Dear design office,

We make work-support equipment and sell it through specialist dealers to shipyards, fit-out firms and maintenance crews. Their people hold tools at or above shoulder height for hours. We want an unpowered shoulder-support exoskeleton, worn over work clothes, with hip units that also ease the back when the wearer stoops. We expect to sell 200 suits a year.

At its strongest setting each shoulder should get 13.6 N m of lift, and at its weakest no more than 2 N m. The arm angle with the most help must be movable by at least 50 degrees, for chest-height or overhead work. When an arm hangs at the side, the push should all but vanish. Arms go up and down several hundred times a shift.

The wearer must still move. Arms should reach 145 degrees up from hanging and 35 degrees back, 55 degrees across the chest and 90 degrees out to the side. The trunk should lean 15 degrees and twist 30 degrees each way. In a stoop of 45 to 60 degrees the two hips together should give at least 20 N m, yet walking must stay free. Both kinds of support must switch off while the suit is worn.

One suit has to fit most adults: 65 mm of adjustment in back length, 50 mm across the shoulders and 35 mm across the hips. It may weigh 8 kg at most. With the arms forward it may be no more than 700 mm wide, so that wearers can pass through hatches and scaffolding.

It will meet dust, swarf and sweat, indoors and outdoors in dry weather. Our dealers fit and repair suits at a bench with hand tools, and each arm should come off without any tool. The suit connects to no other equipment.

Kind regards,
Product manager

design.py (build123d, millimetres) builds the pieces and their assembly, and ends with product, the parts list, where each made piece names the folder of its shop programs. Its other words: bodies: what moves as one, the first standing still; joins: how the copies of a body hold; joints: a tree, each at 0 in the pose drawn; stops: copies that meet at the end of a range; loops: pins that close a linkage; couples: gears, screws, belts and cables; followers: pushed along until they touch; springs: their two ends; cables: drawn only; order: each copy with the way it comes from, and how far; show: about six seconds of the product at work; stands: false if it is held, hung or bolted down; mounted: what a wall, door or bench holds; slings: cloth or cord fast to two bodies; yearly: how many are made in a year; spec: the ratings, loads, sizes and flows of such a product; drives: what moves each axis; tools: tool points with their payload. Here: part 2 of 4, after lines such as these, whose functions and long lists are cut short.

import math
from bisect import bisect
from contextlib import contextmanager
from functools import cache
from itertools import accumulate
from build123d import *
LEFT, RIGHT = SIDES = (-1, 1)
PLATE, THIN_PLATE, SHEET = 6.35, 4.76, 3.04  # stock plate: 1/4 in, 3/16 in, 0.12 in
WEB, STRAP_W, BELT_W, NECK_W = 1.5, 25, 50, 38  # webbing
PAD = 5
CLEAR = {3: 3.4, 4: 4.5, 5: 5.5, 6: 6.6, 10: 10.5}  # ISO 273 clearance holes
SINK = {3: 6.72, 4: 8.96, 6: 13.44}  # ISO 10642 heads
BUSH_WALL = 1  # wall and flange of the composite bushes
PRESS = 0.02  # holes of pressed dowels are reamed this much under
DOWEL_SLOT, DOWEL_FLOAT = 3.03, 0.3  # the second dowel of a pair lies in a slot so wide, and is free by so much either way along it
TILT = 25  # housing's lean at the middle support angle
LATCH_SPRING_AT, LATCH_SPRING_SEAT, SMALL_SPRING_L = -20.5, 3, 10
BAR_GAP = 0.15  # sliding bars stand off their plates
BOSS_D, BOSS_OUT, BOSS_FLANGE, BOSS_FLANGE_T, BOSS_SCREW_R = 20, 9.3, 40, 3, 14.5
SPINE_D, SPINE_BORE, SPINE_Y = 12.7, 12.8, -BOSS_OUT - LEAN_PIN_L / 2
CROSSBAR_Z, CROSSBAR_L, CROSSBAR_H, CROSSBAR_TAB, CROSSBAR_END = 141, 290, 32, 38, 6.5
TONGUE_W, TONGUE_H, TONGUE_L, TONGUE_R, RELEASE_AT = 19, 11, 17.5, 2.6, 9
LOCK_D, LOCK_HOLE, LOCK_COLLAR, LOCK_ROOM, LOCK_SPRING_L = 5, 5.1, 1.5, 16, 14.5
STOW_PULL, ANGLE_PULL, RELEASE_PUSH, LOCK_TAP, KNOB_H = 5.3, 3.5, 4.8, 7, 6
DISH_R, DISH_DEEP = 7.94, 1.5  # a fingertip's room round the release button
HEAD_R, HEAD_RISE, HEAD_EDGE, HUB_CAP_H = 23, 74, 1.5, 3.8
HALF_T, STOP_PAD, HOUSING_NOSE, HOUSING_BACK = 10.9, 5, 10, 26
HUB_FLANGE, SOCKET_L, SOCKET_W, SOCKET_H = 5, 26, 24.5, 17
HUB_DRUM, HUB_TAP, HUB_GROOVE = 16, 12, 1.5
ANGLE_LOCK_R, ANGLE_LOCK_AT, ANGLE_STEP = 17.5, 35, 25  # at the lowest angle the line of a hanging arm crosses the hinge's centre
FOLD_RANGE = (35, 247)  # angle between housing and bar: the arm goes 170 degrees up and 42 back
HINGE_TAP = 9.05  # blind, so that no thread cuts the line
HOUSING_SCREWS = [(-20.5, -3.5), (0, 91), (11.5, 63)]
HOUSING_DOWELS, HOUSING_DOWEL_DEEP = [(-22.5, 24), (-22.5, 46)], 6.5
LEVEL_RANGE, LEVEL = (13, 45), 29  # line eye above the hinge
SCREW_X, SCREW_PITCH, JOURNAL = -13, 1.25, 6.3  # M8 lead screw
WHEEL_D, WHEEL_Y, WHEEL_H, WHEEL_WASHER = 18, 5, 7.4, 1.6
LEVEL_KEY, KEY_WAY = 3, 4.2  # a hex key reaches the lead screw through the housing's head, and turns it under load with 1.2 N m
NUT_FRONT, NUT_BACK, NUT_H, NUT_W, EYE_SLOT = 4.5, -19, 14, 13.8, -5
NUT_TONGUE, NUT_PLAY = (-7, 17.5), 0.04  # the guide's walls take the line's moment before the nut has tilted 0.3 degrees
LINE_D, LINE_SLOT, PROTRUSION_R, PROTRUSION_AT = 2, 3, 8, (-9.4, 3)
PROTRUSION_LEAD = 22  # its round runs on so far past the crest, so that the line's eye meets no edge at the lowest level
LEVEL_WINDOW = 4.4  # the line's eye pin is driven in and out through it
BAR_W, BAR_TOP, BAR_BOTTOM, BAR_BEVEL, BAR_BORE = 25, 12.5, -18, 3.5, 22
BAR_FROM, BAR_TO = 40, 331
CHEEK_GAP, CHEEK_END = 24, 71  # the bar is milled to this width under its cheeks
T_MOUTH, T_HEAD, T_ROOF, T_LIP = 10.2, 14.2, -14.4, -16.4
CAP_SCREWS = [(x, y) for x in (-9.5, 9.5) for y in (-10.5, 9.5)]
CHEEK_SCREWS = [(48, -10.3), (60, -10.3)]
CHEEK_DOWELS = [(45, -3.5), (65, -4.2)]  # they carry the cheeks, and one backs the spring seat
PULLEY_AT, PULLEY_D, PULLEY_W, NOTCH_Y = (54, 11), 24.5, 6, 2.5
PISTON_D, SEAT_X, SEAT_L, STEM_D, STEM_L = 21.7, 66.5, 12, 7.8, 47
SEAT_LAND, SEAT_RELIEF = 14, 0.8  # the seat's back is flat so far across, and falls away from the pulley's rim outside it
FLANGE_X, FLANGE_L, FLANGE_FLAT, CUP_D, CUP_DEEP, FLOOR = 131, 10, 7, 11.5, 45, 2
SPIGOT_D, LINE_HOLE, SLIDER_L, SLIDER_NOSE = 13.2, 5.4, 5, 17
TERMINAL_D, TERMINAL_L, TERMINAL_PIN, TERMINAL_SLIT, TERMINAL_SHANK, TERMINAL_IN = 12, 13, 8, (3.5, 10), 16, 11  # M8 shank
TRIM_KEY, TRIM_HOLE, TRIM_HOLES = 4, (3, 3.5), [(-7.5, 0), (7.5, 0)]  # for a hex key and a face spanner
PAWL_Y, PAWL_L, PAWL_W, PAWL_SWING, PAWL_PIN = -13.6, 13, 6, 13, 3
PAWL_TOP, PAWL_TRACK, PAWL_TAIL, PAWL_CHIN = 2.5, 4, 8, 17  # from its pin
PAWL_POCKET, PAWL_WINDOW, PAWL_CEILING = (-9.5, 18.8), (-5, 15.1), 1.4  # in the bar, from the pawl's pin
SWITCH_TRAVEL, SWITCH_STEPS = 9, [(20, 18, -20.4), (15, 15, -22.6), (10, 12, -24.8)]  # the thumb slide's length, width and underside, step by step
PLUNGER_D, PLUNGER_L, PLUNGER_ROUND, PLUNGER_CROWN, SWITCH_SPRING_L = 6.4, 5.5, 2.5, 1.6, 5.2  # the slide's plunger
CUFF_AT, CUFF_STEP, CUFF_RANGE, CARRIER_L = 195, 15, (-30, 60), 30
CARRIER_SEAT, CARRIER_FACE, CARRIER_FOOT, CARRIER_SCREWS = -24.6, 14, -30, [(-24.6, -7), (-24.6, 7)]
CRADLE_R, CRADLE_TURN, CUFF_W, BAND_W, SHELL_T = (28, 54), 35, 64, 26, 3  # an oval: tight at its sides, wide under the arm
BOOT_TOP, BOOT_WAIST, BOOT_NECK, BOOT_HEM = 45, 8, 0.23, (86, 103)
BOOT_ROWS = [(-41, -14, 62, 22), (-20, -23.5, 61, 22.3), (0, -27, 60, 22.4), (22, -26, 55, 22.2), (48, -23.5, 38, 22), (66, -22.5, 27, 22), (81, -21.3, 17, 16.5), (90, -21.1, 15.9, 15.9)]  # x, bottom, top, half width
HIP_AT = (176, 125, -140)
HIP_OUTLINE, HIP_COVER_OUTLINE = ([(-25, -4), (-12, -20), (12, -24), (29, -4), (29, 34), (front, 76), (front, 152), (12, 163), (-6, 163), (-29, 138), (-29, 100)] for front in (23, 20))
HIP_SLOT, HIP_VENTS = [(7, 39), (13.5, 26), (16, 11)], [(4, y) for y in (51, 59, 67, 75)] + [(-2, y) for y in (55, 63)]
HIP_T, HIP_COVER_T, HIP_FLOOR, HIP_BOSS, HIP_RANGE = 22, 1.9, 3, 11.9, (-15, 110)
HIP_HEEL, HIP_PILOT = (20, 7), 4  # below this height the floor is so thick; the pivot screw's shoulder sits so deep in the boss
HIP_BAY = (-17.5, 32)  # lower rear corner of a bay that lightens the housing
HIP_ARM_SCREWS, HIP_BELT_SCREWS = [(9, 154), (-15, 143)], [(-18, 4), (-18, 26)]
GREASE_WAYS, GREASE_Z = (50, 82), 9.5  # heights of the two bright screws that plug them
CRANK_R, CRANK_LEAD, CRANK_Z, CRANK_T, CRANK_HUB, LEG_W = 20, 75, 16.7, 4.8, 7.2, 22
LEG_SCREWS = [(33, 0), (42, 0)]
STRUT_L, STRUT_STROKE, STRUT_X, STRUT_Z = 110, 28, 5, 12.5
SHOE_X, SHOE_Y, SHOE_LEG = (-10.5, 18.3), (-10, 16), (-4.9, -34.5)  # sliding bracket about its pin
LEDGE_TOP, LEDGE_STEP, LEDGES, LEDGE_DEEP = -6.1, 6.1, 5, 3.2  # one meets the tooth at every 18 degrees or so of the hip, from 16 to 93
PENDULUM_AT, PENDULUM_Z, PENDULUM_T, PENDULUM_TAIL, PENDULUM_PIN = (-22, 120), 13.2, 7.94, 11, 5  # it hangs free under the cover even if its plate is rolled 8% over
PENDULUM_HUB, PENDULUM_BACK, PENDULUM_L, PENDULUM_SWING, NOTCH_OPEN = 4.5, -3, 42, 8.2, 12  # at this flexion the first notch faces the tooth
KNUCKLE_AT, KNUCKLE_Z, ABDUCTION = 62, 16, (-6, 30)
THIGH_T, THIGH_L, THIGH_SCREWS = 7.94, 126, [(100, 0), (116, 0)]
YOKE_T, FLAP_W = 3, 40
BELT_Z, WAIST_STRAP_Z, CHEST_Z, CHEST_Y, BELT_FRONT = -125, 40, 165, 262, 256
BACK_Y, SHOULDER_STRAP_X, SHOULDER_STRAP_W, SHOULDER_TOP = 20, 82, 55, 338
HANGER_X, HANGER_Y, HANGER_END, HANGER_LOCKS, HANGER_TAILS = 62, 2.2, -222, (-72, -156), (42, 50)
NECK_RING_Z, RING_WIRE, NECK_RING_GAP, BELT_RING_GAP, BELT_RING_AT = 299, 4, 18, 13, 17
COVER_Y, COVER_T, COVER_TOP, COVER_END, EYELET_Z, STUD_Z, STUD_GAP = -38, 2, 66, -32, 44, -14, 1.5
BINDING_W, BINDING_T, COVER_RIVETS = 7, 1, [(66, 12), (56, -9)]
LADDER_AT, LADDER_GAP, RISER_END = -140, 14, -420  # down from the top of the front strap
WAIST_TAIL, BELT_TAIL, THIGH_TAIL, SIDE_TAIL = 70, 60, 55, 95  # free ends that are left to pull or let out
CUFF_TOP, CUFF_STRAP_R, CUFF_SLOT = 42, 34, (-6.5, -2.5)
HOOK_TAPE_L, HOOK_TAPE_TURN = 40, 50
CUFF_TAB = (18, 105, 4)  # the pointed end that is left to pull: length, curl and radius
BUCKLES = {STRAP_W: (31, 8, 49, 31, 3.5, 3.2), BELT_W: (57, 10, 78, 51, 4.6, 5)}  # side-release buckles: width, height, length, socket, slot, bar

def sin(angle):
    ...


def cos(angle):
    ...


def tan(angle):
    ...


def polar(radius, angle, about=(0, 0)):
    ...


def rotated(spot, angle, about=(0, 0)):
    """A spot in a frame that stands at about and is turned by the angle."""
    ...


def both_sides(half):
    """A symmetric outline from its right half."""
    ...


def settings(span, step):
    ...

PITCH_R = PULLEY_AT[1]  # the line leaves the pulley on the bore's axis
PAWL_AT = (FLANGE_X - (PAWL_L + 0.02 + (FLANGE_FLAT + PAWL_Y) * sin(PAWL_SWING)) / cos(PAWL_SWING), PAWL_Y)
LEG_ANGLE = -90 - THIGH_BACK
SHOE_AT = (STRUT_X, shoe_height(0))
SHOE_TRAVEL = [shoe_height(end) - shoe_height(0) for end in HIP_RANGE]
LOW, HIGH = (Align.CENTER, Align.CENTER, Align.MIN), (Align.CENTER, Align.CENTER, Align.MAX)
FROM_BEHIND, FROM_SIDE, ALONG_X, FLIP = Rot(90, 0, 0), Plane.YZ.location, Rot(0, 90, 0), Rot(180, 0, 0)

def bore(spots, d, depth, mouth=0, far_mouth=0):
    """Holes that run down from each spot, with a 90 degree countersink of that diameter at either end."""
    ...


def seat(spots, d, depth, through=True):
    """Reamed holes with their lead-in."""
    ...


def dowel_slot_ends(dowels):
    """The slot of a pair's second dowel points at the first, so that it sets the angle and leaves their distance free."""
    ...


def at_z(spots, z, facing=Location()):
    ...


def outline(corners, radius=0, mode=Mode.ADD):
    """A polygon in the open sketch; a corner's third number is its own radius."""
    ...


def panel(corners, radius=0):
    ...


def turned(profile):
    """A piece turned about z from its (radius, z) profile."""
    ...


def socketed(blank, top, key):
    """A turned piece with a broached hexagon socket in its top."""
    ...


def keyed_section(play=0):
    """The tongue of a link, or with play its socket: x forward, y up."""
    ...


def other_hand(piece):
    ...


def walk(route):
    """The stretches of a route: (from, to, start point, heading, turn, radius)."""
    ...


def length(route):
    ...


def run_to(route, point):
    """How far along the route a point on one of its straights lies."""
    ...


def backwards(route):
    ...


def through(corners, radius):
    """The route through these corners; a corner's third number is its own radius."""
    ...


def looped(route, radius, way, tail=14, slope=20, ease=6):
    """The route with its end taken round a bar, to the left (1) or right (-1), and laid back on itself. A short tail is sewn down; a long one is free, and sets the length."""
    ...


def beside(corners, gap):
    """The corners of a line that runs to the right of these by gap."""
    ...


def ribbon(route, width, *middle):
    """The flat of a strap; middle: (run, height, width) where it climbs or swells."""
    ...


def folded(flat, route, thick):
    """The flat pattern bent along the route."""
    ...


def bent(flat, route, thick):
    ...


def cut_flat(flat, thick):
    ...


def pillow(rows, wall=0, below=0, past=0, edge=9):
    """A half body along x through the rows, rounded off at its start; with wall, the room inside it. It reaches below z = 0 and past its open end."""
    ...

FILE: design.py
# With a fingertip on the bottom of the dish only the button's cone is left in the socket's wall, and a pull on the arm cams it in
RELEASE_PROFILE = [(0, -5.6), (0.4, -5.6), (2, -4), (2, 0), (2.45, 0), (2.45, 1.5), (1.6, 1.5), (1.6, 1.5 + SMALL_SPRING_L - RELEASE_PUSH), (0, 1.5 + SMALL_SPRING_L - RELEASE_PUSH)]


def make_release_button():
    return turned(RELEASE_PROFILE)


# ---------------------------------------------------------------- shoulder housing

@cache
def make_right_angle_hub():
    """The detachment bracket: socket, index flange and the drum on which the housing tilts; z outward."""
    face = -HALF_T - 0.1
    mouth = face - HUB_FLANGE - SOCKET_L
    with BuildPart() as hub:
        with Locations((0, 0, face)):
            Cylinder(HEAD_R, HUB_FLANGE, align=HIGH)
            chamfer(hub.edges().group_by(Axis.Z)[0], 1)
            Cylinder(HUB_DRUM / 2 - 0.03, -2 * face, align=LOW)
        chamfer(hub.edges().group_by(Axis.Z)[-1], 0.5)
        with BuildSketch(Plane.XY.offset(mouth)):
            RectangleRounded(SOCKET_W, SOCKET_H, 4)
        extrude(amount=SOCKET_L)
        with BuildSketch(Plane.XY.offset(mouth)):
            keyed_section(0.1)
        extrude(amount=TONGUE_L + 0.5, mode=Mode.SUBTRACT)
        with BuildSketch(Plane.XY.offset(face)):  # the drawn pin stays in this groove, which ends the tilt
            SlotArc(Edge.make_circle(ANGLE_LOCK_R, start_angle=ANGLE_LOCK_AT - ANGLE_STEP, end_angle=ANGLE_LOCK_AT + ANGLE_STEP), LOCK_HOLE + 0.1)
        extrude(amount=-HUB_GROOVE, mode=Mode.SUBTRACT)
        bore(at_z([polar(ANGLE_LOCK_R, ANGLE_LOCK_AT + k * ANGLE_STEP) for k in (-1, 0, 1)], face), LOCK_HOLE, HUB_FLANGE)
        bore([(0, 0, -face)], 6, HUB_TAP)  # M6
        with Locations(Pos(DISH_DEEP - DISH_R - SOCKET_W / 2, 0, mouth + RELEASE_AT)):
            Sphere(DISH_R, mode=Mode.SUBTRACT)
        bore([Pos(-SOCKET_W / 2, 0, mouth + RELEASE_AT) * Rot(0, -90, 0)], 4.1, 4)
    return hub.part


def make_left_angle_hub():
    return other_hand(make_right_angle_hub())


HUB_CAP_PROFILE = [(CLEAR[6] / 2, 0), (10.2, 0), (10.2, 2), (8.4, HUB_CAP_H), (SINK[6] / 2, HUB_CAP_H), (CLEAR[6] / 2, HUB_CAP_H - (SINK[6] - CLEAR[6]) / 2)]


def make_hub_cap():
    return turned(HUB_CAP_PROFILE)


HEAD = (0, HEAD_RISE)
ANGLE_LOCK = polar(ANGLE_LOCK_R, ANGLE_LOCK_AT - TILT, HEAD)
NUT_TOP = LEVEL_RANGE[1] + NUT_H - 0.45
SCREW_ENDS = (-0.3, NUT_TOP + 4.5)
JOURNAL_SEATS = [(WHEEL_Y, SCREW_ENDS[0]), (NUT_TOP - 1, SCREW_ENDS[1])]
LEVEL_TICKS = [LEVEL_RANGE[0] + k * (LEVEL_RANGE[1] - LEVEL_RANGE[0]) / 4 for k in range(5)]


def housing_outline():
    notch = SCREW_X - WHEEL_D / 2 + 3.5  # the wheel stands out of the rear corner here
    with BuildSketch() as shape:
        outline([(HOUSING_NOSE, HEAD_RISE), (-HEAD_R + 0.2, HEAD_RISE), (-HOUSING_BACK, 52, 20), (-HOUSING_BACK, 19, 3), (notch, 13.5, 2.5), (notch, 3.5, 2.5), (-HOUSING_BACK, 1, 2),
                 (-HOUSING_BACK, -HOUSING_NOSE, 6), (0, -HOUSING_NOSE), (HOUSING_NOSE, 0)])
        Circle(HOUSING_NOSE)
        with Locations(HEAD):
            Circle(HEAD_R)
        fillet([v for v in shape.vertices() if abs(v.X - HOUSING_NOSE) < 0.01 and v.Y > 10], 3.3)
    return shape.sketch


@cache
def housing_half():
    """The parting face is z = 0."""
    up, down = FOLD_RANGE
    reach = HOUSING_NOSE + 0.05  # the cheeks' edges meet the stop pad at both ends of the elevation
    apex = polar(reach / sin((down - up) / 2), 270 - (up + down) / 2)
    wrap = down - 177
    leave = polar(PROTRUSION_R, -wrap, PROTRUSION_AT)
    shape = housing_outline()
    with BuildPart() as half:
        extrude(shape, amount=HALF_T)
        with BuildSketch(Plane.XY.offset(HALF_T)):
            outline([apex, polar(40, 90 - up, apex), (30, HEAD_RISE - HEAD_R - 5), (-60, HEAD_RISE - HEAD_R - 5), polar(50, 90 - down, apex)])
            add(shape, mode=Mode.INTERSECT)
        extrude(amount=STOP_PAD)
        with BuildSketch(Plane.YZ):  # the head's bevel, which runs on as a seam across the neck
            outline([(HEAD_RISE + HEAD_R, HALF_T - HEAD_EDGE), (HEAD_RISE + HEAD_R + HEAD_EDGE, HALF_T), (HEAD_RISE + HEAD_R - HEAD_EDGE, HALF_T)])
        revolve(axis=Axis((*HEAD, 0), (0, 0, 1)), mode=Mode.SUBTRACT)
        with BuildSketch():  # the line's way, over the protrusion at the hinge
            with BuildLine():
                enter = polar(PROTRUSION_R, PROTRUSION_LEAD, PROTRUSION_AT)
                relief = polar(5, PROTRUSION_LEAD + 90, enter)
                RadiusArc(enter, leave, PROTRUSION_R)
                Polyline(leave, polar(30, -wrap - 90, leave), (-30, -30), (20, -30), (20, NUT_TOP - 7), (relief[0], NUT_TOP - 7), relief, enter)
            make_face()
        extrude(amount=LINE_SLOT / 2, mode=Mode.SUBTRACT)
        with Locations(rotated(PULLEY_AT, 90 - up)):  # room for the pulley's rim with the arm overhead
            Cylinder(PULLEY_D / 2 + 0.6, PULLEY_W / 2 + 0.4, align=LOW, mode=Mode.SUBTRACT)
        with BuildSketch():  # the line bracket's guide
            front, back, low, high = NUT_FRONT + NUT_PLAY, NUT_BACK - NUT_PLAY, LEVEL_RANGE[0] - 4.3, LEVEL_RANGE[1] + NUT_TONGUE[1] + 0.1
            outline([(front, low), (front, high), (NUT_TONGUE[0] - 0.3, high), (NUT_TONGUE[0] - 0.3, NUT_TOP), (back, NUT_TOP), (back, low)], 1.7)
        extrude(amount=NUT_W / 2 + 0.1, mode=Mode.SUBTRACT)
        with BuildSketch():  # the key's way to the lead screw
            SlotCenterPoint((SCREW_X, HEAD_RISE + HEAD_R), (SCREW_X, SCREW_ENDS[1]), KEY_WAY)
        extrude(amount=KEY_WAY / 2, mode=Mode.SUBTRACT)
        with BuildSketch():  # the wheel's room
            front, low, high = SCREW_X + WHEEL_D / 2 + 0.5, WHEEL_Y - WHEEL_WASHER, WHEEL_Y + WHEEL_H + 1.4
            outline([(front, low), (front, high), (-40, high, 0), (-40, low, 0)], 1.7)
        extrude(amount=WHEEL_D / 2 + 0.3, mode=Mode.SUBTRACT)
        for mouth, end in JOURNAL_SEATS:  # half-round seats of the lead screw
            with Locations(Pos(SCREW_X, (mouth + end) / 2) * FROM_BEHIND):
                Cylinder(JOURNAL / 2 + 0.025, abs(mouth - end), mode=Mode.SUBTRACT)
            with Locations(Pos(SCREW_X, end) * Rot(90 if end < mouth else -90, 0, 0)):
                Sphere(JOURNAL / 2 + 0.025, arc_size1=0, align=LOW, mode=Mode.SUBTRACT)
        with BuildSketch():  # the window that shows the support level
            with Locations((0, sum(LEVEL_RANGE) / 2)):
                SlotCenterToCenter(LEVEL_RANGE[1] - LEVEL_RANGE[0], LEVEL_WINDOW, rotation=90)
        extrude(amount=HALF_T + STOP_PAD, mode=Mode.SUBTRACT)
        with BuildSketch(Plane.XY.offset(HALF_T + STOP_PAD)):  # the five ticks that it is read by
            with Locations([(-6.5, y) for y in LEVEL_TICKS]):
                SlotOverall(5, 1.3)
        extrude(amount=-0.3, mode=Mode.SUBTRACT)
        seat([(*HEAD, HALF_T)], HUB_DRUM, HALF_T, through=False)
        bore([(0, 0, HALF_T)], 6, HINGE_TAP)  # M6
        bore([(*ANGLE_LOCK, HALF_T)], LOCK_HOLE, HALF_T)
        bore([Pos(*ANGLE_LOCK) * FLIP], 7.6, LOCK_ROOM / 2)
        bore([Pos(*HOUSING_DOWELS[0]) * FLIP], 3, HOUSING_DOWEL_DEEP)
    return half.part


def make_housing_lid():
    blank = housing_half()
    with BuildPart() as lid:
        add(blank)
        with BuildSketch():
            SlotCenterPoint(HOUSING_DOWELS[1], dowel_slot_ends(HOUSING_DOWELS)[0], DOWEL_SLOT)
        extrude(amount=HOUSING_DOWEL_DEEP, mode=Mode.SUBTRACT)
        bore(at_z(HOUSING_SCREWS, HALF_T), CLEAR[3], HALF_T, SINK[3])
    return lid.part


def make_housing_base():
    blank = other_hand(housing_half())
    with BuildPart() as base:
        add(blank)
        bore([(*HOUSING_DOWELS[1], 0)], 3, HOUSING_DOWEL_DEEP)
        bore(at_z(HOUSING_SCREWS, 0), 3, HALF_T)
    return base.part


THREAD_SPAN = (WHEEL_Y + WHEEL_H, NUT_TOP - 0.5)
WHEEL_PIN_Y = WHEEL_Y + WHEEL_H / 2
LEAD_SCREW_PROFILE = [(0, SCREW_ENDS[0]), (JOURNAL / 2 - 0.5, SCREW_ENDS[0]), (JOURNAL / 2, SCREW_ENDS[0] + 0.5), (JOURNAL / 2, THREAD_SPAN[0]), (4, THREAD_SPAN[0]), (4, THREAD_SPAN[1] - 0.85),
                      (JOURNAL / 2, THREAD_SPAN[1]), (JOURNAL / 2, SCREW_ENDS[1] - 0.5), (JOURNAL / 2 - 0.5, SCREW_ENDS[1]), (0, SCREW_ENDS[1])]
WHEEL_PROFILE = [(3.175, 0), (WHEEL_D / 2 - 0.8, 0), (WHEEL_D / 2, 0.8), (WHEEL_D / 2, WHEEL_H - 0.8), (WHEEL_D / 2 - 0.8, WHEEL_H), (3.175, WHEEL_H)]


def cross_drilled(profile, z):
    blank = turned(profile)
    with BuildPart() as piece:
        add(blank)
        bore([Pos(WHEEL_D / 2, 0, z) * ALONG_X], 2, WHEEL_D)
    return piece.part


def make_right_lead_screw():
    return socketed(cross_drilled(LEAD_SCREW_PROFILE, WHEEL_PIN_Y), SCREW_ENDS[1], LEVEL_KEY)


def make_left_lead_screw():
    """The same, with a left-hand thread, so that both hands make the same move."""
    return socketed(cross_drilled(LEAD_SCREW_PROFILE, WHEEL_PIN_Y), SCREW_ENDS[1], LEVEL_KEY)


def make_level_wheel():
    """For fine setting by a fingertip, with the support switched off."""
    return cross_drilled(WHEEL_PROFILE, WHEEL_H / 2)


def line_bracket():
    """The lead screw's nut, about the pin that takes the line's eye. Its tongue and its heel bear on the guide, so that the screw is only pushed along its axis."""
    low = WHEEL_Y + WHEEL_H - LEVEL_RANGE[0] + 0.05
    with BuildPart() as bracket:
        with BuildSketch():
            outline([(NUT_FRONT, -3.8, 2.5), (NUT_FRONT, NUT_TONGUE[1]), NUT_TONGUE, (NUT_TONGUE[0], NUT_H - 0.5, 1.65), (NUT_BACK, NUT_H - 0.5), (NUT_BACK, low, 0.6),
                     (-7, low, 0), (-7, low + 1.7, 1.65), (-3.6, low + 1.7, 1.65), (-3.6, -3.8, 2.5)], 1.8)
        extrude(amount=NUT_W / 2, both=True)
        with Locations((EYE_SLOT, 0)):
            Box(20, 4 * NUT_H, LINE_SLOT, align=(Align.MIN, Align.CENTER, Align.CENTER), mode=Mode.SUBTRACT)
        bore([(0, 0, NUT_W / 2)], 4 - PRESS, NUT_W)
        bore([Pos(SCREW_X, NUT_H) * Rot(-90, 0, 0)], 8, NUT_H + 1)
    return bracket.part


def make_right_line_bracket():
    return line_bracket()


def make_left_line_bracket():
    return line_bracket()


# ---------------------------------------------------------------- arm bar

def cheek_flat():
    r = HOUSING_NOSE
    with BuildSketch() as flat:
        outline([(0, -r), (30, -r, 10), (41, -14.5, 10), (CHEEK_END, -14.5, 4), (CHEEK_END, 6, 4), (60, 17.5, 6), (48, 17.5, 6), (40, r, 10), (0, r)])
        Circle(r)
    return flat.sketch


def make_cheek():
    with BuildPart() as cheek:
        extrude(cheek_flat(), amount=THIN_PLATE)
        seat([(0, 0, THIN_PLATE)], 10, THIN_PLATE)
        bore([(*PULLEY_AT, THIN_PLATE)], 5 - PRESS, THIN_PLATE)
        bore([(*CHEEK_DOWELS[0], THIN_PLATE)], 3 + PRESS, THIN_PLATE)
        with BuildSketch():
            SlotCenterPoint(CHEEK_DOWELS[1], dowel_slot_ends(CHEEK_DOWELS)[0], DOWEL_SLOT)
        extrude(amount=THIN_PLATE, mode=Mode.SUBTRACT)
        bore(at_z(CHEEK_SCREWS, THIN_PLATE), CLEAR[4], THIN_PLATE)
    return cheek.part


BAR_OUTLINE = both_sides([(BAR_W / 2 - BAR_BEVEL, BAR_BOTTOM, 1), (BAR_W / 2, BAR_BOTTOM + BAR_BEVEL, 1), (BAR_W / 2, BAR_TOP, 2)])
ACROSS_BAR = Plane((0, 0, 0), x_dir=(0, 0, -1), z_dir=(1, 0, 0))
CUFF_STOPS = [CUFF_AT + end + way * (CARRIER_L / 2 + 1.55) for end, way in zip(CUFF_RANGE, SIDES)]


def bar_section():
    """The extruded profile: the spring's bore above the T-slot of switch and cuff carrier."""
    with BuildSketch() as profile:
        outline(BAR_OUTLINE)
        Circle(BAR_BORE / 2, mode=Mode.SUBTRACT)
        outline(both_sides([(T_MOUTH / 2, BAR_BOTTOM - 1), (T_MOUTH / 2, T_LIP), (T_HEAD / 2, T_LIP), (T_HEAD / 2, T_ROOF)]), mode=Mode.SUBTRACT)
    return profile.sketch


def make_arm_bar():
    under = Rot(90, 0, 0)
    with BuildPart() as bar:
        extrude(ACROSS_BAR.offset(BAR_FROM) * bar_section(), amount=BAR_TO - BAR_FROM)
        with Locations((BAR_FROM, NOTCH_Y)):  # open for the pulley and the line
            Box(SEAT_X - BAR_FROM, BAR_W, BAR_W + 2, align=(Align.MIN, Align.MIN, Align.CENTER), mode=Mode.SUBTRACT)
        with Locations([(BAR_FROM, 0, s * (CHEEK_GAP + BAR_W) / 2) for s in SIDES]):  # seats of the cheeks
            Box(CHEEK_END + 0.5 - BAR_FROM, 2 * BAR_W, BAR_W, align=(Align.MIN, Align.CENTER, Align.CENTER), mode=Mode.SUBTRACT)
        bore(at_z(CHEEK_SCREWS, BAR_W / 2), 4, BAR_W)
        bore(at_z(CHEEK_DOWELS, BAR_W / 2), 3 - PRESS, BAR_W)
        for (start, end), top in ((PAWL_POCKET, PAWL_Y + PAWL_CEILING), (PAWL_WINDOW, 0)):  # the pawl's pocket, and its window into the bore
            with BuildSketch(Plane.XZ.offset(-T_ROOF)):
                with Locations((PAWL_AT[0] + (start + end) / 2, 0)):
                    RectangleRounded(end - start, PAWL_W + 0.2, 1.6)
            extrude(amount=T_ROOF - top, mode=Mode.SUBTRACT)
        bore([(*PAWL_AT, BAR_W / 2)], PAWL_PIN - PRESS, BAR_W)
        bore([Pos(CUFF_AT + k, T_ROOF) * under for k in settings(CUFF_RANGE, CUFF_STEP)], 4.1, 5)
        bore([Pos(x, T_ROOF) * under for x in CUFF_STOPS], 3 - PRESS, 5)
        bore([Pos(BAR_TO, y, z) * ALONG_X for z, y in CAP_SCREWS], 3, 11)
    return bar.part


def end_cap_flat():
    return panel(BAR_OUTLINE)


def make_end_cap():
    """With its buffer and four screws it stops spring and slider, should the line part."""
    with BuildPart() as cap:
        extrude(end_cap_flat(), amount=THIN_PLATE)
        bore(at_z(CAP_SCREWS, THIN_PLATE), CLEAR[3], THIN_PLATE)
    return cap.part


GROOVE_R = PITCH_R - LINE_D / 2 - 0.05
PULLEY_HALF = [(2.515, CHEEK_GAP / 2 - 0.2), (4.2, CHEEK_GAP / 2 - 0.2), (4.5, CHEEK_GAP / 2 - 0.5), (4.5, PULLEY_W / 2), (PULLEY_D / 2, PULLEY_W / 2)]
PULLEY_PROFILE = PULLEY_HALF + [(r, -z) for r, z in reversed(PULLEY_HALF)]


def make_pulley():
    with BuildPart() as pulley:
        with BuildSketch(Plane.XZ):
            outline(PULLEY_PROFILE)
            with Locations((GROOVE_R + 5, 0)):
                SlotOverall(10, 3, mode=Mode.SUBTRACT)
        revolve(axis=Axis.Z)
    return pulley.part


PISTON_R, SPIGOT_R, HOLE_R = PISTON_D / 2, SPIGOT_D / 2, LINE_HOLE / 2
SEAT_PROFILE = [(HOLE_R, 0), (SEAT_LAND / 2, 0), (PISTON_R, SEAT_RELIEF), (PISTON_R, SEAT_L), (STEM_D / 2, SEAT_L), (STEM_D / 2, SEAT_L + STEM_L - 2), (STEM_D / 2 - 0.7, SEAT_L + STEM_L), (HOLE_R, SEAT_L + STEM_L)]
FLANGE_PROFILE = [(CUP_D / 2, 0), (FLANGE_FLAT, 0), (PISTON_R, (PISTON_R - FLANGE_FLAT) * tan(PAWL_SWING)), (PISTON_R, FLANGE_L - 0.6), (PISTON_R - 0.6, FLANGE_L), (SPIGOT_R, FLANGE_L),
                  (SPIGOT_R, CUP_DEEP + FLOOR - 1), (SPIGOT_R - 1, CUP_DEEP + FLOOR), (HOLE_R, CUP_DEEP + FLOOR), (HOLE_R, CUP_DEEP), (CUP_D / 2, CUP_DEEP)]

SLIDER_PROFILE = [(4, -SLIDER_NOSE), (SPIGOT_R - 1, -SLIDER_NOSE), (SPIGOT_R, 1 - SLIDER_NOSE), (SPIGOT_R, 0), (PISTON_R - 0.3, 0), (PISTON_R, 0.3), (PISTON_R, SLIDER_L - 0.3), (PISTON_R - 0.3, SLIDER_L), (4, SLIDER_L)]
TERMINAL_PROFILE = [(0, -TERMINAL_L), (TERMINAL_D / 2 - 1, -TERMINAL_L), (TERMINAL_D / 2, 1 - TERMINAL_L), (TERMINAL_D / 2, 0), (4, 0), (4, TERMINAL_SHANK - 0.8), (3.2, TERMINAL_SHANK), (0, TERMINAL_SHANK)]


def make_spring_seat():
    """Its stem guides the light spring. One dowel backs it, below the line, so its body is long enough for the bore to hold it square."""
    return turned(SEAT_PROFILE)


def make_spring_flange():
    """Its coned face bears on the pawl's nose; the light spring sits in its cup."""
    return turned(FLANGE_PROFILE)


def make_slider():
    blank = turned(SLIDER_PROFILE)
    with BuildPart() as slider:
        add(blank)
        bore(at_z(TRIM_HOLES, SLIDER_L), *TRIM_HOLE)
    return slider.part


def make_line_terminal():
    """A fork for the line's eye. With the bar raised and its cap off, a key holds it while a face spanner turns the slider, 3 either way; a set screw locks the two."""
    blank = socketed(turned(TERMINAL_PROFILE), TERMINAL_SHANK, TRIM_KEY)
    with BuildPart() as terminal:
        add(blank)
        with Locations((0, 0, -TERMINAL_L)):
            Box(TERMINAL_SLIT[0], TERMINAL_D + 2, TERMINAL_SLIT[1], align=LOW, mode=Mode.SUBTRACT)
        bore([Pos(TERMINAL_D / 2, 0, -TERMINAL_PIN) * ALONG_X], 4 - PRESS, TERMINAL_D)
    return terminal.part


# The switch is a thumb slide under the bar. Its sprung plunger runs over the crest of a see-saw pawl, and so can be set in any pose.
# Towards the hand, the pawl rises and catches the flange at the next lift of the arm. Towards the shoulder, it drops as soon as the
# main spring is down to about 45 N, just before the support ends; then the flange passes over it, and only the light spring works.
TENON_HEAD, TENON_NECK, CARRIER_TOP = T_HEAD / 2 - 0.3, T_MOUTH / 2 - 0.2, BAR_BOTTOM - 0.2
PLUNGER_R = PLUNGER_D / 2
PLUNGER_TIP = PAWL_Y + PLUNGER_ROUND + ((SWITCH_TRAVEL / 2 - PLUNGER_R + PLUNGER_ROUND) * sin(PAWL_SWING) - PAWL_TRACK - PLUNGER_ROUND - 0.02) / cos(PAWL_SWING)
SWITCH_SEAT = PLUNGER_TIP - PLUNGER_CROWN - SWITCH_SPRING_L
SWITCH_PLUNGER_PROFILE = [(0, 0), (PLUNGER_R, 0, PLUNGER_ROUND), (PLUNGER_R, -PLUNGER_L), (2.35, -PLUNGER_L), (2.35, -PLUNGER_CROWN), (0, -PLUNGER_CROWN)]


def make_pawl():
    """About its pin, as it lies when off: the tail is on the pocket's ceiling and the back is flush with the bore. When it is on, the chin is on the ceiling."""
    stop, crest = PAWL_CEILING - 0.02, -PAWL_TRACK * tan(PAWL_SWING / 2)
    chin = lambda x: (x, (stop - x * sin(PAWL_SWING)) / cos(PAWL_SWING))
    with BuildPart() as pawl:
        with BuildSketch():
            outline([(-PAWL_TAIL, stop), (-3.4, stop, 1.25), (-2, PAWL_TOP, 1), (PAWL_L, PAWL_TOP, 0.2), (*chin(PAWL_L), 1.25), chin(PAWL_CHIN), (PAWL_CHIN, -PAWL_TRACK), (crest, -PAWL_TRACK, 2),
                     (-PAWL_TAIL, (PAWL_TAIL + crest) * tan(PAWL_SWING) - PAWL_TRACK)], 0.4)
        extrude(amount=PAWL_W / 2, both=True)
        bore([(0, 0, PAWL_W / 2)], PAWL_PIN + 0.1, PAWL_W)
    return pawl.part


def tenon():
    """The section that runs in the bar's T-slot."""
    return both_sides([(TENON_NECK, CARRIER_TOP), (TENON_NECK, T_LIP + 0.1), (TENON_HEAD, T_LIP + 0.1), (TENON_HEAD, T_ROOF - 0.2)])


def make_switch():
    """The thumb slide. Its tenon straddles the pawl, and the pawl's pin ends its travel."""
    long, top, below = SWITCH_STEPS[0][0], T_ROOF - 0.2, PAWL_Y - PAWL_PIN / 2 - 0.2
    reach = SWITCH_TRAVEL / 2 + math.sqrt((PAWL_PIN / 2) ** 2 - (PAWL_Y - top) ** 2) + 0.03
    with BuildPart() as switch:
        with BuildSketch(ACROSS_BAR):
            outline(tenon())
        extrude(amount=long / 2, both=True)
        with Locations((0, CARRIER_TOP)):
            Box(long, BAR_W, PAWL_W + 0.6, align=(Align.CENTER, Align.MIN, Align.CENTER), mode=Mode.SUBTRACT)
        with Locations((0, below)):
            Box(2 * reach, BAR_W, BAR_W, align=(Align.CENTER, Align.MIN, Align.CENTER), mode=Mode.SUBTRACT)
        for x, z, y in SWITCH_STEPS:
            with BuildSketch(Plane.XZ.offset(-CARRIER_TOP)):
                RectangleRounded(x, z, 2)
            extrude(amount=CARRIER_TOP - y)
        bore([Pos(0, CARRIER_TOP) * Rot(-90, 0, 0)], PLUNGER_D + 0.1, CARRIER_TOP - SWITCH_SEAT)
    return switch.part


def make_switch_plunger():
    return turned(SWITCH_PLUNGER_PROFILE)


@cache
def make_boot_half():
    room = pillow(BOOT_ROWS, WEB, below=1, past=1)
    skin = pillow(BOOT_ROWS)
    with BuildPart() as boot:
        add(skin)
        add(room, mode=Mode.SUBTRACT)
        with Locations((0, BOOT_TOP)):
            Box(400, 100, 100, align=(Align.CENTER, Align.MIN, Align.CENTER), mode=Mode.SUBTRACT)
    return boot.part


def make_boot_other_half():
    return other_hand(make_boot_half())


HEM_OFF = WEB / 2 + 0.02
HEM_ROUTE = through(both_sides([(0.1, BAR_BOTTOM - HEM_OFF), (BAR_W / 2 + HEM_OFF, BAR_BOTTOM - HEM_OFF, 6), (BAR_W / 2 + HEM_OFF, BAR_TOP + HEM_OFF)]), 2 + HEM_OFF)


def make_boot_hem():
    """The band in which the boot ends round the bar."""
    return webbing(HEM_ROUTE, BOOT_HEM[1] - BOOT_HEM[0])


# ---------------------------------------------------------------- cuff: x towards the arm, y up, z along the bar

def make_cuff_carrier():
    with BuildPart() as carrier:
        with BuildSketch():
            outline([(-BAR_W / 2, CARRIER_TOP), (-BAR_W / 2, CARRIER_SEAT), (7, CARRIER_SEAT), (7, CARRIER_FOOT), (CARRIER_FACE, CARRIER_FOOT), (CARRIER_FACE, CARRIER_TOP), *tenon()])
        extrude(amount=CARRIER_L / 2, both=True)
        with BuildSketch(Plane.XZ):
            with Locations(((CARRIER_FACE - BAR_W / 2) / 2, 0)):
                RectangleRounded(CARRIER_FACE + BAR_W / 2, CARRIER_L, 2)
        extrude(amount=50, mode=Mode.INTERSECT)
        bore([Pos(0, CARRIER_SEAT) * FROM_BEHIND], 8, 12)
        bore([Pos(CARRIER_FACE, y, z) * ALONG_X for y, z in CARRIER_SCREWS], 4, 9.6)
    return carrier.part


def cradle(x, top, end, bends=3):
    """A route down from (x, top) and round under the arm."""
    side, under = (r + CARRIER_FACE + SHEET / 2 - x for r in CRADLE_R)
    steps = [(top - CARRIER_FOOT, CRADLE_TURN, side), (PAD + 0.5, 180 - 2 * CRADLE_TURN, under), (PAD + 0.5, CRADLE_TURN, side)]
    return ((x, top), -90, [*steps[:bends], (end, 0, 0)])


SHELL_X = CARRIER_FACE + SHEET
PAD_X = SHELL_X + SHELL_T
BAND_ROUTE = cradle(CARRIER_FACE + SHEET / 2, -14, PAD, bends=2)
SHELL_ROUTE = cradle(SHELL_X + SHELL_T / 2, -12, CUFF_SLOT[1] + 9 - CARRIER_FOOT)
CUFF_PAD_ROUTE = cradle(PAD_X + PAD / 2, 8, CUFF_SLOT[0] - 1 - CARRIER_FOOT)
CUFF_NEAR, CUFF_FAR, CUFF_LOOP = PAD_X - WEB / 2, walk(SHELL_ROUTE)[-1][2][0], (SHELL_T + WEB) / 2 + 0.1


def cuff_strap_route():
    """Over the arm, out through the slot in the shell, and back on itself. It closes round arms of 305 to 410."""
    start, heading, over = through([(CUFF_NEAR, -11), (CUFF_NEAR, CUFF_TOP), (CUFF_FAR - CUFF_LOOP, CUFF_TOP), (CUFF_FAR - CUFF_LOOP, CUFF_SLOT[1])], CUFF_STRAP_R)
    outer, (tab, curl, radius) = CUFF_STRAP_R + 2 * WEB, CUFF_TAB
    back = through([(CUFF_FAR + CUFF_LOOP, CUFF_SLOT[1]), (CUFF_FAR + CUFF_LOOP, CUFF_TOP + 2 * WEB), (CUFF_NEAR + CUFF_STRAP_R, CUFF_TOP + 2 * WEB)], outer)[2]
    return (start, heading, [*over[:-1], (over[-1][0], 180, CUFF_LOOP), *back[:-1], (back[-1][0], HOOK_TAPE_TURN, outer), (2 * WEB, -curl, radius), (tab, 0, 0)])


CUFF_STRAP_ROUTE = cuff_strap_route()
HOOK_TAPE_FLAT = HOOK_TAPE_L - (CUFF_STRAP_R + WEB) * math.radians(HOOK_TAPE_TURN) - 2
HOOK_TAPE_ROUTE = ((CUFF_NEAR + CUFF_STRAP_R + HOOK_TAPE_FLAT, CUFF_TOP + WEB), 180, [(HOOK_TAPE_FLAT, HOOK_TAPE_TURN, CUFF_STRAP_R + WEB), (2, 0, 0)])


def rounded_strip(route, width, radius):
    return panel([(0, -width / 2), (length(route), -width / 2), (length(route), width / 2), (0, width / 2)], radius)


def cuff_band_flat():
    return rounded_strip(BAND_ROUTE, BAND_W, 5)


def cuff_shell_flat():
    with BuildSketch() as flat:
        add(rounded_strip(SHELL_ROUTE, CUFF_W, 12))
        with Locations((SHELL_ROUTE[0][1] - CARRIER_SEAT, 0), (length(SHELL_ROUTE) + CARRIER_SEAT - CARRIER_FOOT - SHELL_ROUTE[2][-1][0], 0)):  # the key reaches the band's screws through these slots
            SlotOverall(24, 9.5, rotation=90, mode=Mode.SUBTRACT)
        with Locations((run_to(SHELL_ROUTE, (CUFF_FAR, sum(CUFF_SLOT) / 2)), 0)):  # for the strap
            SlotOverall(NECK_W + 5, CUFF_SLOT[1] - CUFF_SLOT[0], rotation=90, mode=Mode.SUBTRACT)
    return flat.sketch


def cuff_pad_flat():
    return rounded_strip(CUFF_PAD_ROUTE, CUFF_W + 6, 12)


def make_cuff_band():
    blank = folded(cuff_band_flat(), BAND_ROUTE, SHEET)
    with BuildPart() as band:
        add(blank)
        bore([Pos(SHELL_X, y, z) * ALONG_X for y, z in CARRIER_SCREWS], CLEAR[4], SHEET, SINK[4])
    return band.part


def make_cuff_shell():
    return bent(cuff_shell_flat(), SHELL_ROUTE, SHELL_T)


def make_cuff_pad():
    return bent(cuff_pad_flat(), CUFF_PAD_ROUTE, PAD)


def cuff_strap_flat():
    end, w = length(CUFF_STRAP_ROUTE), NECK_W / 2
    return panel([(0, -w), (end - CUFF_TAB[0] + 1, -w), (end, -1), (end, 1), (end - CUFF_TAB[0] + 1, w), (0, w)])


def make_cuff_strap():
    return bent(cuff_strap_flat(), CUFF_STRAP_ROUTE, WEB)


def make_hook_tape():
    """It is sewn under the strap's end, and closes anywhere on the strap's own loop face"""
    return webbing(HOOK_TAPE_ROUTE, NECK_W)


# ---------------------------------------------------------------- hip unit: z outward

HIP_PLUNGER = (min(x for x, _ in HIP_OUTLINE), PENDULUM_AT[1] + PENDULUM_TAIL, HIP_T - 6)
REAR_ANGLE = math.degrees(math.atan2(HIP_OUTLINE[0][0] - HIP_OUTLINE[-1][0], HIP_OUTLINE[-1][1] - HIP_OUTLINE[0][1]))


def grease_ways(s=RIGHT):
    """Their mouths on the housing's rear face."""
    return [Pos(*polar((y - HIP_OUTLINE[0][1]) / cos(REAR_ANGLE), 90 + REAR_ANGLE, HIP_OUTLINE[0]), s * GREASE_Z) * Rot(0, 0, REAR_ANGLE) * Rot(0, -90, 0) for y in GREASE_WAYS]


@cache
def make_right_hip_housing():
    reach, back = LEG_W / 2 + 0.05, LEG_ANGLE + HIP_RANGE[0]  # the crank's leg meets the walls at both ends of its swing
    heel = polar(reach, back - 90)
    low, top = SHOE_AT[1] + SHOE_TRAVEL[0] + SHOE_LEG[1] - 1, SHOE_AT[1] + SHOE_TRAVEL[1] + SHOE_Y[1] + 0.05
    rest, wall, bottom, over = PENDULUM_AT[0] + PENDULUM_BACK - 0.05, HIP_PLUNGER[0] + PLUNGER_THREAD, PENDULUM_AT[1] - PENDULUM_L - 3, PENDULUM_AT[1] + 16.5
    rear, front = -7, 25.5
    shaft = [(rear, low - 8), (SHOE_X[0] - 0.1, low), (SHOE_X[0] - 0.1, top, 2.5), (SHOE_X[1] + 0.1, top, 2.5), (SHOE_X[1] + 0.1, 83), (front, 34)]  # for shoe and gas spring
    with BuildPart() as housing:
        with BuildSketch():
            outline(HIP_OUTLINE, 5)
        extrude(amount=HIP_T)
        with BuildSketch(Plane.XY.offset(HIP_HEEL[1])):
            outline([(*polar(40, back, heel), 0), polar(4, back + 180, heel), (rear, 14), *shaft, (front, reach, 0), (40, reach, 0), (40, -40, 0), (-20, -40, 0)], 3.3)
            Circle(14)
            Circle(7, mode=Mode.SUBTRACT)
        extrude(amount=HIP_T, mode=Mode.SUBTRACT)
        with BuildSketch(Plane.XY.offset(HIP_FLOOR)):
            outline([(rear, HIP_HEEL[0]), (rear, HIP_BAY[1]), HIP_BAY, (HIP_BAY[0], low + 8), (SHOE_X[0] - 0.1, low + 8, 1), *shaft[2:], (front, HIP_HEEL[0])], 3.3)
        extrude(amount=HIP_T, mode=Mode.SUBTRACT)
        with Locations((0, 0, HIP_BOSS)):
            Cylinder(7.1, HIP_T, align=LOW, mode=Mode.SUBTRACT)
        with BuildSketch(Plane.XY.offset(PENDULUM_Z - 0.1)):
            outline([(rest, bottom), (SHOE_X[0] + 4, bottom, 0), (SHOE_X[0] + 4, over, 0), (wall, over), (wall, PENDULUM_AT[1], 0), (rest, PENDULUM_AT[1], 0)], 2.5)
            with Locations(PENDULUM_AT):
                Circle(PENDULUM_HUB + 0.4)
        extrude(amount=HIP_T, mode=Mode.SUBTRACT)
        bore([(0, 0, HIP_BOSS)], 8, HIP_PILOT)
        bore([(0, 0, HIP_BOSS)], 6, HIP_BOSS)
        bore([(*PENDULUM_AT, PENDULUM_Z)], PENDULUM_PIN - PRESS, PENDULUM_Z)
        bore(at_z(HIP_ARM_SCREWS, HIP_T), CLEAR[5], HIP_T)
        bore(at_z(HIP_BELT_SCREWS, HIP_T), 4, HIP_T)
        bore([Pos(*HIP_PLUNGER) * Rot(0, -90, 0)], 8, PLUNGER_THREAD + 4.5)
        bore(grease_ways(), 4, 9)
        bore(grease_ways(), 2.5, 24)
    return housing.part


def make_left_hip_housing():
    return other_hand(make_right_hip_housing())


def hip_cover_flat():
    with BuildSketch() as flat:
        outline(HIP_COVER_OUTLINE, 5)
        Circle(7.5, mode=Mode.SUBTRACT)
        for spots, d in ((HIP_ARM_SCREWS, CLEAR[5]), (HIP_BELT_SCREWS, CLEAR[4]), (HIP_VENTS, 3.2)):
            with Locations(spots):
                Circle(d / 2, mode=Mode.SUBTRACT)
        SlotArc(Edge.make_three_point_arc(*HIP_SLOT), 4, mode=Mode.SUBTRACT)
    return flat.sketch


def make_hip_cover():
    return cut_flat(hip_cover_flat(), HIP_COVER_T)


CRANK_FOOT, CRANK_TOP = HIP_BOSS + 0.1 + BUSH_WALL, CRANK_Z + CRANK_T
KNUCKLE_EAR, THIGH_TONGUE = 6, 14
KNUCKLE_TAIL, KNUCKLE_SLOT, KNUCKLE_HOLE = 5.5, 9.5, 4.03  # the thigh bar and its slot end so far behind the pin, and the bar is reamed to turn on it


@cache
def make_right_hip_crank():
    """The leg runs along x to the knuckle of the thigh bar."""
    pin, end, wall = polar(CRANK_R, CRANK_LEAD), KNUCKLE_AT + KNUCKLE_EAR, KNUCKLE_Z - (THIGH_T / 2 - KNUCKLE_EAR * sin(ABDUCTION[0])) / cos(ABDUCTION[0]) - 0.05
    with BuildPart() as crank:
        with BuildSketch(Plane.XY.offset(CRANK_Z)):
            outline([(-LEG_W / 2, -LEG_W / 2, LEG_W / 2 - 0.1), (end, -LEG_W / 2), (end, LEG_W / 2), (pin[0] + 5.5, LEG_W / 2, 2.5), (pin[0] + 5.5, pin[1] + 5.5, 5), (pin[0] - 3, pin[1] + 5.5, 5), (-LEG_W / 2, 5, 10)])
        extrude(amount=CRANK_T)
        for spot, radius, z in (((0, 0), CRANK_HUB, CRANK_FOOT), (pin, 5, STRUT_Z + 2.7)):  # the hub reaches down into the gas spring's plane, and the pin's boss to its eye
            with Locations((*spot, z)):
                Cylinder(radius, CRANK_Z - z, align=LOW)
        with Locations((KNUCKLE_AT - 16, 0, wall - 3)):
            Box(16 + KNUCKLE_EAR, LEG_W, KNUCKLE_Z + KNUCKLE_EAR - wall + 3, align=(Align.MIN, Align.CENTER, Align.MIN))
        half = THIGH_TONGUE / 2 + 0.15
        with BuildSketch(Plane.XY.offset(wall)):  # the web under this slot stops the thigh bar on its way in
            outline([(KNUCKLE_AT - KNUCKLE_SLOT, -half), (end + 1, -half, 0), (end + 1, half, 0), (KNUCKLE_AT - KNUCKLE_SLOT, half)], 2.5)
        extrude(amount=HIP_T, mode=Mode.SUBTRACT)
        with BuildSketch():
            outline([(KNUCKLE_AT - KNUCKLE_SLOT, -half), (KNUCKLE_AT + 2, -half), (KNUCKLE_AT + 2, half), (KNUCKLE_AT - KNUCKLE_SLOT, half)], 2.5)
        extrude(amount=HIP_T, mode=Mode.SUBTRACT)
        seat([(0, 0, CRANK_TOP)], 10, CRANK_TOP - CRANK_FOOT)
        bore([(*pin, CRANK_TOP)], 6 - PRESS, CRANK_TOP)
        bore(at_z(LEG_SCREWS, CRANK_TOP), 3, CRANK_T)
        bore([Pos(KNUCKLE_AT, -LEG_W / 2, KNUCKLE_Z) * FROM_BEHIND], 4 - PRESS, LEG_W)
    return crank.part


def make_left_hip_crank():
    return other_hand(make_right_hip_crank())


@cache
def make_right_hip_shoe():
    """The sliding bracket, about the pin of the gas spring, with the notches that the pendulum drops into."""
    back, front = (x - STRUT_X for x in SHOE_X)
    leg, foot = SHOE_LEG[0] - STRUT_X, SHOE_LEG[1]
    with BuildPart() as shoe:
        with BuildSketch(Plane.XY.offset(HIP_FLOOR + 0.1)):
            outline([(back, foot, 1), (leg, foot, 1), (leg, SHOE_Y[0], 1.7), (front, SHOE_Y[0], 1), (front, SHOE_Y[1]), (back, SHOE_Y[1])], 2.6)
        extrude(amount=HIP_T - HIP_FLOOR - 0.2)
        with BuildSketch(Plane.XY.offset(STRUT_Z - 2.7)):
            SlotCenterPoint((0, -15), (0, 0), 12.5)
        extrude(amount=HIP_T, mode=Mode.SUBTRACT)
        with BuildSketch(Plane.XY.offset(PENDULUM_Z - 0.1)):
            with Locations([(back, LEDGE_TOP - k * LEDGE_STEP) for k in range(LEDGES)]):
                outline([(-1, 0, 0), (LEDGE_DEEP, 0), (LEDGE_DEEP, 2.6), (-1, 5.1, 0)], 1.25)
        extrude(amount=HIP_T, mode=Mode.SUBTRACT)
        bore([(0, 0, STRUT_Z)], 6 - PRESS, STRUT_Z)
    return shoe.part


def make_left_hip_shoe():
    return other_hand(make_right_hip_shoe())


def pendulum_flat():
    """Its weight hangs a little forward of its pin: it leaves its wall when the trunk bends past 10 degrees, and its tooth is home by 18."""
    with BuildSketch() as flat:
        outline([(2.5, 14, 0.5), (2.5, 0, 0), (PENDULUM_BACK, 0, 0), (PENDULUM_BACK, -PENDULUM_L, 1), (5.5, -PENDULUM_L), (7.5, -24.8, 0), (10.5, -25.2, 0.5), (10.5, -23.8, 0.5), (8.3, -21.5), (9.5, -8), (6.5, 14, 1)], 2)
        Circle(PENDULUM_HUB)
    return flat.sketch


def make_pendulum():
    with BuildPart() as pendulum:
        extrude(pendulum_flat(), amount=PENDULUM_T)
        bore([(0, 0, PENDULUM_T)], PENDULUM_PIN + 0.1, PENDULUM_T)
    return pendulum.part


def thigh_bar_flat():
    shoulder = KNUCKLE_EAR * (cos(ABDUCTION[1]) + sin(ABDUCTION[1])) + 0.05  # meets the knuckle's ears when the leg is spread
    half = [(-KNUCKLE_TAIL, THIGH_TONGUE / 2, 1), (shoulder, THIGH_TONGUE / 2), (shoulder, LEG_W / 2 + 1, 1), (THIGH_L - 46, LEG_W / 2 + 1, 10), (THIGH_L - 36, 17, 10), (THIGH_L, 17, 8)]
    return panel([(x, -y, *r) for x, y, *r in half] + half[::-1])


def make_thigh_bar():
    with BuildPart() as bar:
        extrude(thigh_bar_flat(), amount=THIGH_T / 2, both=True)
        bore([Pos(0, -THIGH_TONGUE / 2) * FROM_BEHIND], KNUCKLE_HOLE, THIGH_TONGUE)
        bore(at_z(THIGH_SCREWS, THIGH_T / 2), 4, THIGH_T)
    return bar.part


# ---------------------------------------------------------------- harness
# Belts run round the body, with z across them. Straps that run up and down are seen from the side: x forward, y up.

def loop_radius(bar):
    return bar / 2 + WEB / 2 + 0.1


def buckle_bar(width):
    return (BUCKLES[width][2] - BUCKLES[width][5]) / 2


def all_round(half):
    """Corners from the wearer's left to the right."""
    return [*((-x, y, *r) for x, y, *r in reversed(half)), *half]


def both_ends_looped(route, first, last, **tail):
    """Both ends go outward round their bars."""
    return looped(backwards(looped(backwards(route), first, 1)), last, -1, **tail)


def towards(a, b, distance):
    return tuple(p + (q - p) * distance / math.dist(a[:2], b[:2]) for p, q in zip(a[:2], b[:2]))


def punched(flat, *holes):
    """Holes (x, y, diameter) in a flat pattern."""
    with BuildSketch() as sheet:
        add(flat)
        for x, y, d in holes:
            with Locations((x, y)):
                Circle(d / 2, mode=Mode.SUBTRACT)
    return sheet.sketch


def round_pad(route, half, radius):
    """A pad that is symmetric about the middle of its route."""
    return panel([(length(route) / 2 + x, *rest) for x, *rest in both_sides(half)], radius)


def webbing(route, width=STRAP_W):
    return bent(ribbon(route, width), route, WEB)


RING_LOOP, STRAP_LOOP, BELT_LOOP = loop_radius(RING_WIRE), loop_radius(BUCKLES[STRAP_W][5]), loop_radius(BUCKLES[BELT_W][5])
ON_PADS = PLATE - WEB / 2  # webbing that lies on the backs of the lumbar and belt pads

LUMBAR_HALF = [(108, PLATE + PAD / 2), (142, 41)]
LUMBAR_ROUTE = through(all_round(LUMBAR_HALF), 20)


def lumbar_pad_flat():
    tip = length(LUMBAR_ROUTE) / 2
    return punched(round_pad(LUMBAR_ROUTE, [(78, -50), (92, -8), (tip, WAIST_STRAP_Z - 20, 3), (tip, WAIST_STRAP_Z + 16, 3), (84, 92), (24, 102)], 8), (tip, 0, BOSS_FLANGE + 2))


def make_lumbar_pad():
    return bent(lumbar_pad_flat(), LUMBAR_ROUTE, PAD)


WING = beside(LUMBAR_HALF, (PAD + WEB) / 2)
WAIST_Y = BELT_FRONT + (PAD + WEB) / 2
END_BAR, END_LOOP = (CROSSBAR_L / 2 - CROSSBAR_END / 2, -BAR_GAP - PLATE / 2), 5.4
FLANK_X = END_BAR[0] + END_LOOP  # the side of the trunk; the hanging cuff passes outside it
WAIST_CORNERS = [towards(WING[1], WING[0], 22), (*towards(WING[1], WING[0], -5), 8), (FLANK_X, 215), (120, WAIST_Y), (buckle_bar(STRAP_W), WAIST_Y)]
WAIST_ROUTE = looped(through(WAIST_CORNERS, 30), STRAP_LOOP, -1, tail=WAIST_TAIL)


def make_waist_strap():
    return webbing(WAIST_ROUTE)


BELT_SIDE_X, BELT_BEND = HIP_AT[0] - WEB / 2, 16
BELT_HALF = [(104, PLATE + PAD / 2), (HIP_AT[0] - 5 - PAD / 2, 56), (HIP_AT[0] - 5 - PAD / 2, 200), (125, BELT_FRONT), (62, BELT_FRONT)]
BELT_PAD_ROUTE = through(all_round(BELT_HALF), BELT_BEND)
BELT_LINE = beside([(0, BELT_HALF[0][1]), *BELT_HALF], (PAD + WEB) / 2)[1:]
BELT_BARS = [towards(*BELT_LINE[:2], BELT_RING_AT + k * BELT_RING_GAP) for k in (0, 1)]
REAR_BELT_ROUTE = both_ends_looped(through(all_round([BELT_LINE[0], BELT_BARS[0]]), BELT_BEND + (PAD + WEB) / 2), RING_LOOP, RING_LOOP)
SIDE_BELT_CORNERS = [BELT_BARS[1], towards(*BELT_LINE[:2], math.dist(*BELT_LINE[:2]) * (BELT_SIDE_X - BELT_LINE[0][0]) / (BELT_LINE[1][0] - BELT_LINE[0][0])),
                     towards(BELT_LINE[3], BELT_LINE[2], math.dist(*BELT_LINE[2:4]) * (BELT_SIDE_X - BELT_LINE[3][0]) / (BELT_LINE[2][0] - BELT_LINE[3][0])), BELT_LINE[3], (buckle_bar(BELT_W), WAIST_Y)]
SIDE_BELT_ROUTE = both_ends_looped(through(SIDE_BELT_CORNERS, BELT_BEND + (PAD + WEB) / 2), RING_LOOP, BELT_LOOP, tail=BELT_TAIL)
SIDE_BELT_SCREWS = [(HIP_AT[1] + y, HIP_AT[2] + z) for y, z in HIP_BELT_SCREWS]


def belt_pad_flat():
    end, hip = length(BELT_PAD_ROUTE) / 2, run_to(BELT_PAD_ROUTE, (BELT_HALF[1][0], 90)) - length(BELT_PAD_ROUTE) / 2
    return round_pad(BELT_PAD_ROUTE, [(80, -180), (hip, -164), (end, -158, 14), (end, -92, 14), (hip + 90, -72), (hip, -54)], 60)


def make_belt_pad():
    return bent(belt_pad_flat(), BELT_PAD_ROUTE, PAD)


def make_rear_belt():
    return webbing(REAR_BELT_ROUTE, BELT_W)


def side_belt_flat():
    """Its two holes lie evenly about its middle, so that it serves either side."""
    return punched(ribbon(SIDE_BELT_ROUTE, BELT_W), *((run_to(SIDE_BELT_ROUTE, (BELT_SIDE_X, y)), z - BELT_Z, CLEAR[4]) for y, z in SIDE_BELT_SCREWS))


def make_side_belt():
    return bent(side_belt_flat(), SIDE_BELT_ROUTE, WEB)


def free_end(route, way, tail):
    """The route taken over a ladder lock's second bar, with the end that is left to pull."""
    return (*route[:2], [*route[2][:-1], (route[2][-1][0], way * 180, STRAP_LOOP), (tail, 0, 0)])


# Each hanger is three straps with two ladder locks: the upper one sets the belt's height, the lower one the length of seat and leg straps.
HANGER_PLIES, HANGER_BARS = (ON_PADS, ON_PADS - WEB), [z - LADDER_GAP for z in HANGER_LOCKS]  # inner ply and second bar at either lock
HANGER_ROUTE = looped(through([(ON_PADS, -32), (ON_PADS, HANGER_LOCKS[0])], 0), STRAP_LOOP, -1)
BELT_HANGER_UP = through([(HANGER_PLIES[1], HANGER_LOCKS[1]), (HANGER_PLIES[1], HANGER_BARS[0] - 12), (ON_PADS, HANGER_BARS[0] - 4), (ON_PADS, HANGER_BARS[0])], 8)
BELT_HANGER_ROUTE = looped(backwards(free_end(BELT_HANGER_UP, 1, HANGER_TAILS[0])), STRAP_LOOP, -1)
SEAT_HANGER_ROUTE = free_end(through([(HANGER_Y, HANGER_END), (HANGER_Y, HANGER_BARS[1] - 14), (HANGER_PLIES[1], HANGER_BARS[1] - 4), (HANGER_PLIES[1], HANGER_BARS[1])], 8), 1, HANGER_TAILS[1])


def make_hanger_strap():
    return webbing(HANGER_ROUTE)


def make_belt_hanger():
    return webbing(BELT_HANGER_ROUTE)


def make_seat_hanger():
    return webbing(SEAT_HANGER_ROUTE)


FLAP_Y = COVER_Y + COVER_T / 2 + STUD_GAP + WEB / 2
FLAP_ROUTE = through([(ON_PADS, -48), (ON_PADS, COVER_END - 2), (FLAP_Y, COVER_END - 2), (FLAP_Y, 2)], 4)
COVER_ROUTE = through([(-COVER_T / 2, 84), (-COVER_T / 2, COVER_TOP + 6), (COVER_Y, COVER_TOP), (COVER_Y, COVER_END)], 4)


def cover_flap_flat():
    return punched(ribbon(FLAP_ROUTE, FLAP_W), (run_to(FLAP_ROUTE, (FLAP_Y, STUD_Z)), 0, 3.5))


def make_cover_flap():
    return bent(cover_flap_flat(), FLAP_ROUTE, WEB)


COVER_EDGE = [(44, COVER_TOP - 6), (84, 42, 3), (62, -8, 20), (40, COVER_END, 12)]
RIVET_SPOTS = [(s * x, z) for s in SIDES for x, z in COVER_RIVETS]


def lumbar_cover_flat():
    level = lambda z: run_to(COVER_ROUTE, (COVER_Y, z))
    half = [(0, 38), *((level(z), x, *r) for x, z, *r in COVER_EDGE)]
    with BuildSketch() as flat:
        outline([(x, -y, *r) for x, y, *r in half] + half[::-1])
        with Locations((run_to(COVER_ROUTE, (SPINE_Y, COVER_TOP + 3)), 0)):  # the spine leans in this slot
            SlotOverall(68, 17, rotation=90, mode=Mode.SUBTRACT)
    return punched(flat.sketch, (level(EYELET_Z), 0, 8.5), (level(STUD_Z), 0, 3.5), *((level(z), x, 2.5) for x, z in RIVET_SPOTS))


def make_lumbar_cover():
    return bent(lumbar_cover_flat(), COVER_ROUTE, COVER_T)


def cover_binding_flat():
    edge = panel(both_sides(COVER_EDGE))
    with BuildSketch() as flat:
        add(edge)
        offset(edge, -BINDING_W, kind=Kind.INTERSECTION, mode=Mode.SUBTRACT)
        with Locations((0, COVER_TOP)):
            Rectangle(2 * COVER_EDGE[0][0] + 2, 40, mode=Mode.SUBTRACT)
    return punched(flat.sketch, *((x, z, 2.5) for x, z in RIVET_SPOTS))


def make_cover_binding():
    return cut_flat(cover_binding_flat(), BINDING_T)


SPACER = (34, CROSSBAR_H, BACK_Y - SHEET + BAR_GAP)
TONGUE_TOP, YOKE_LOW = NECK_RING_Z - 20, NECK_RING_Z + 18
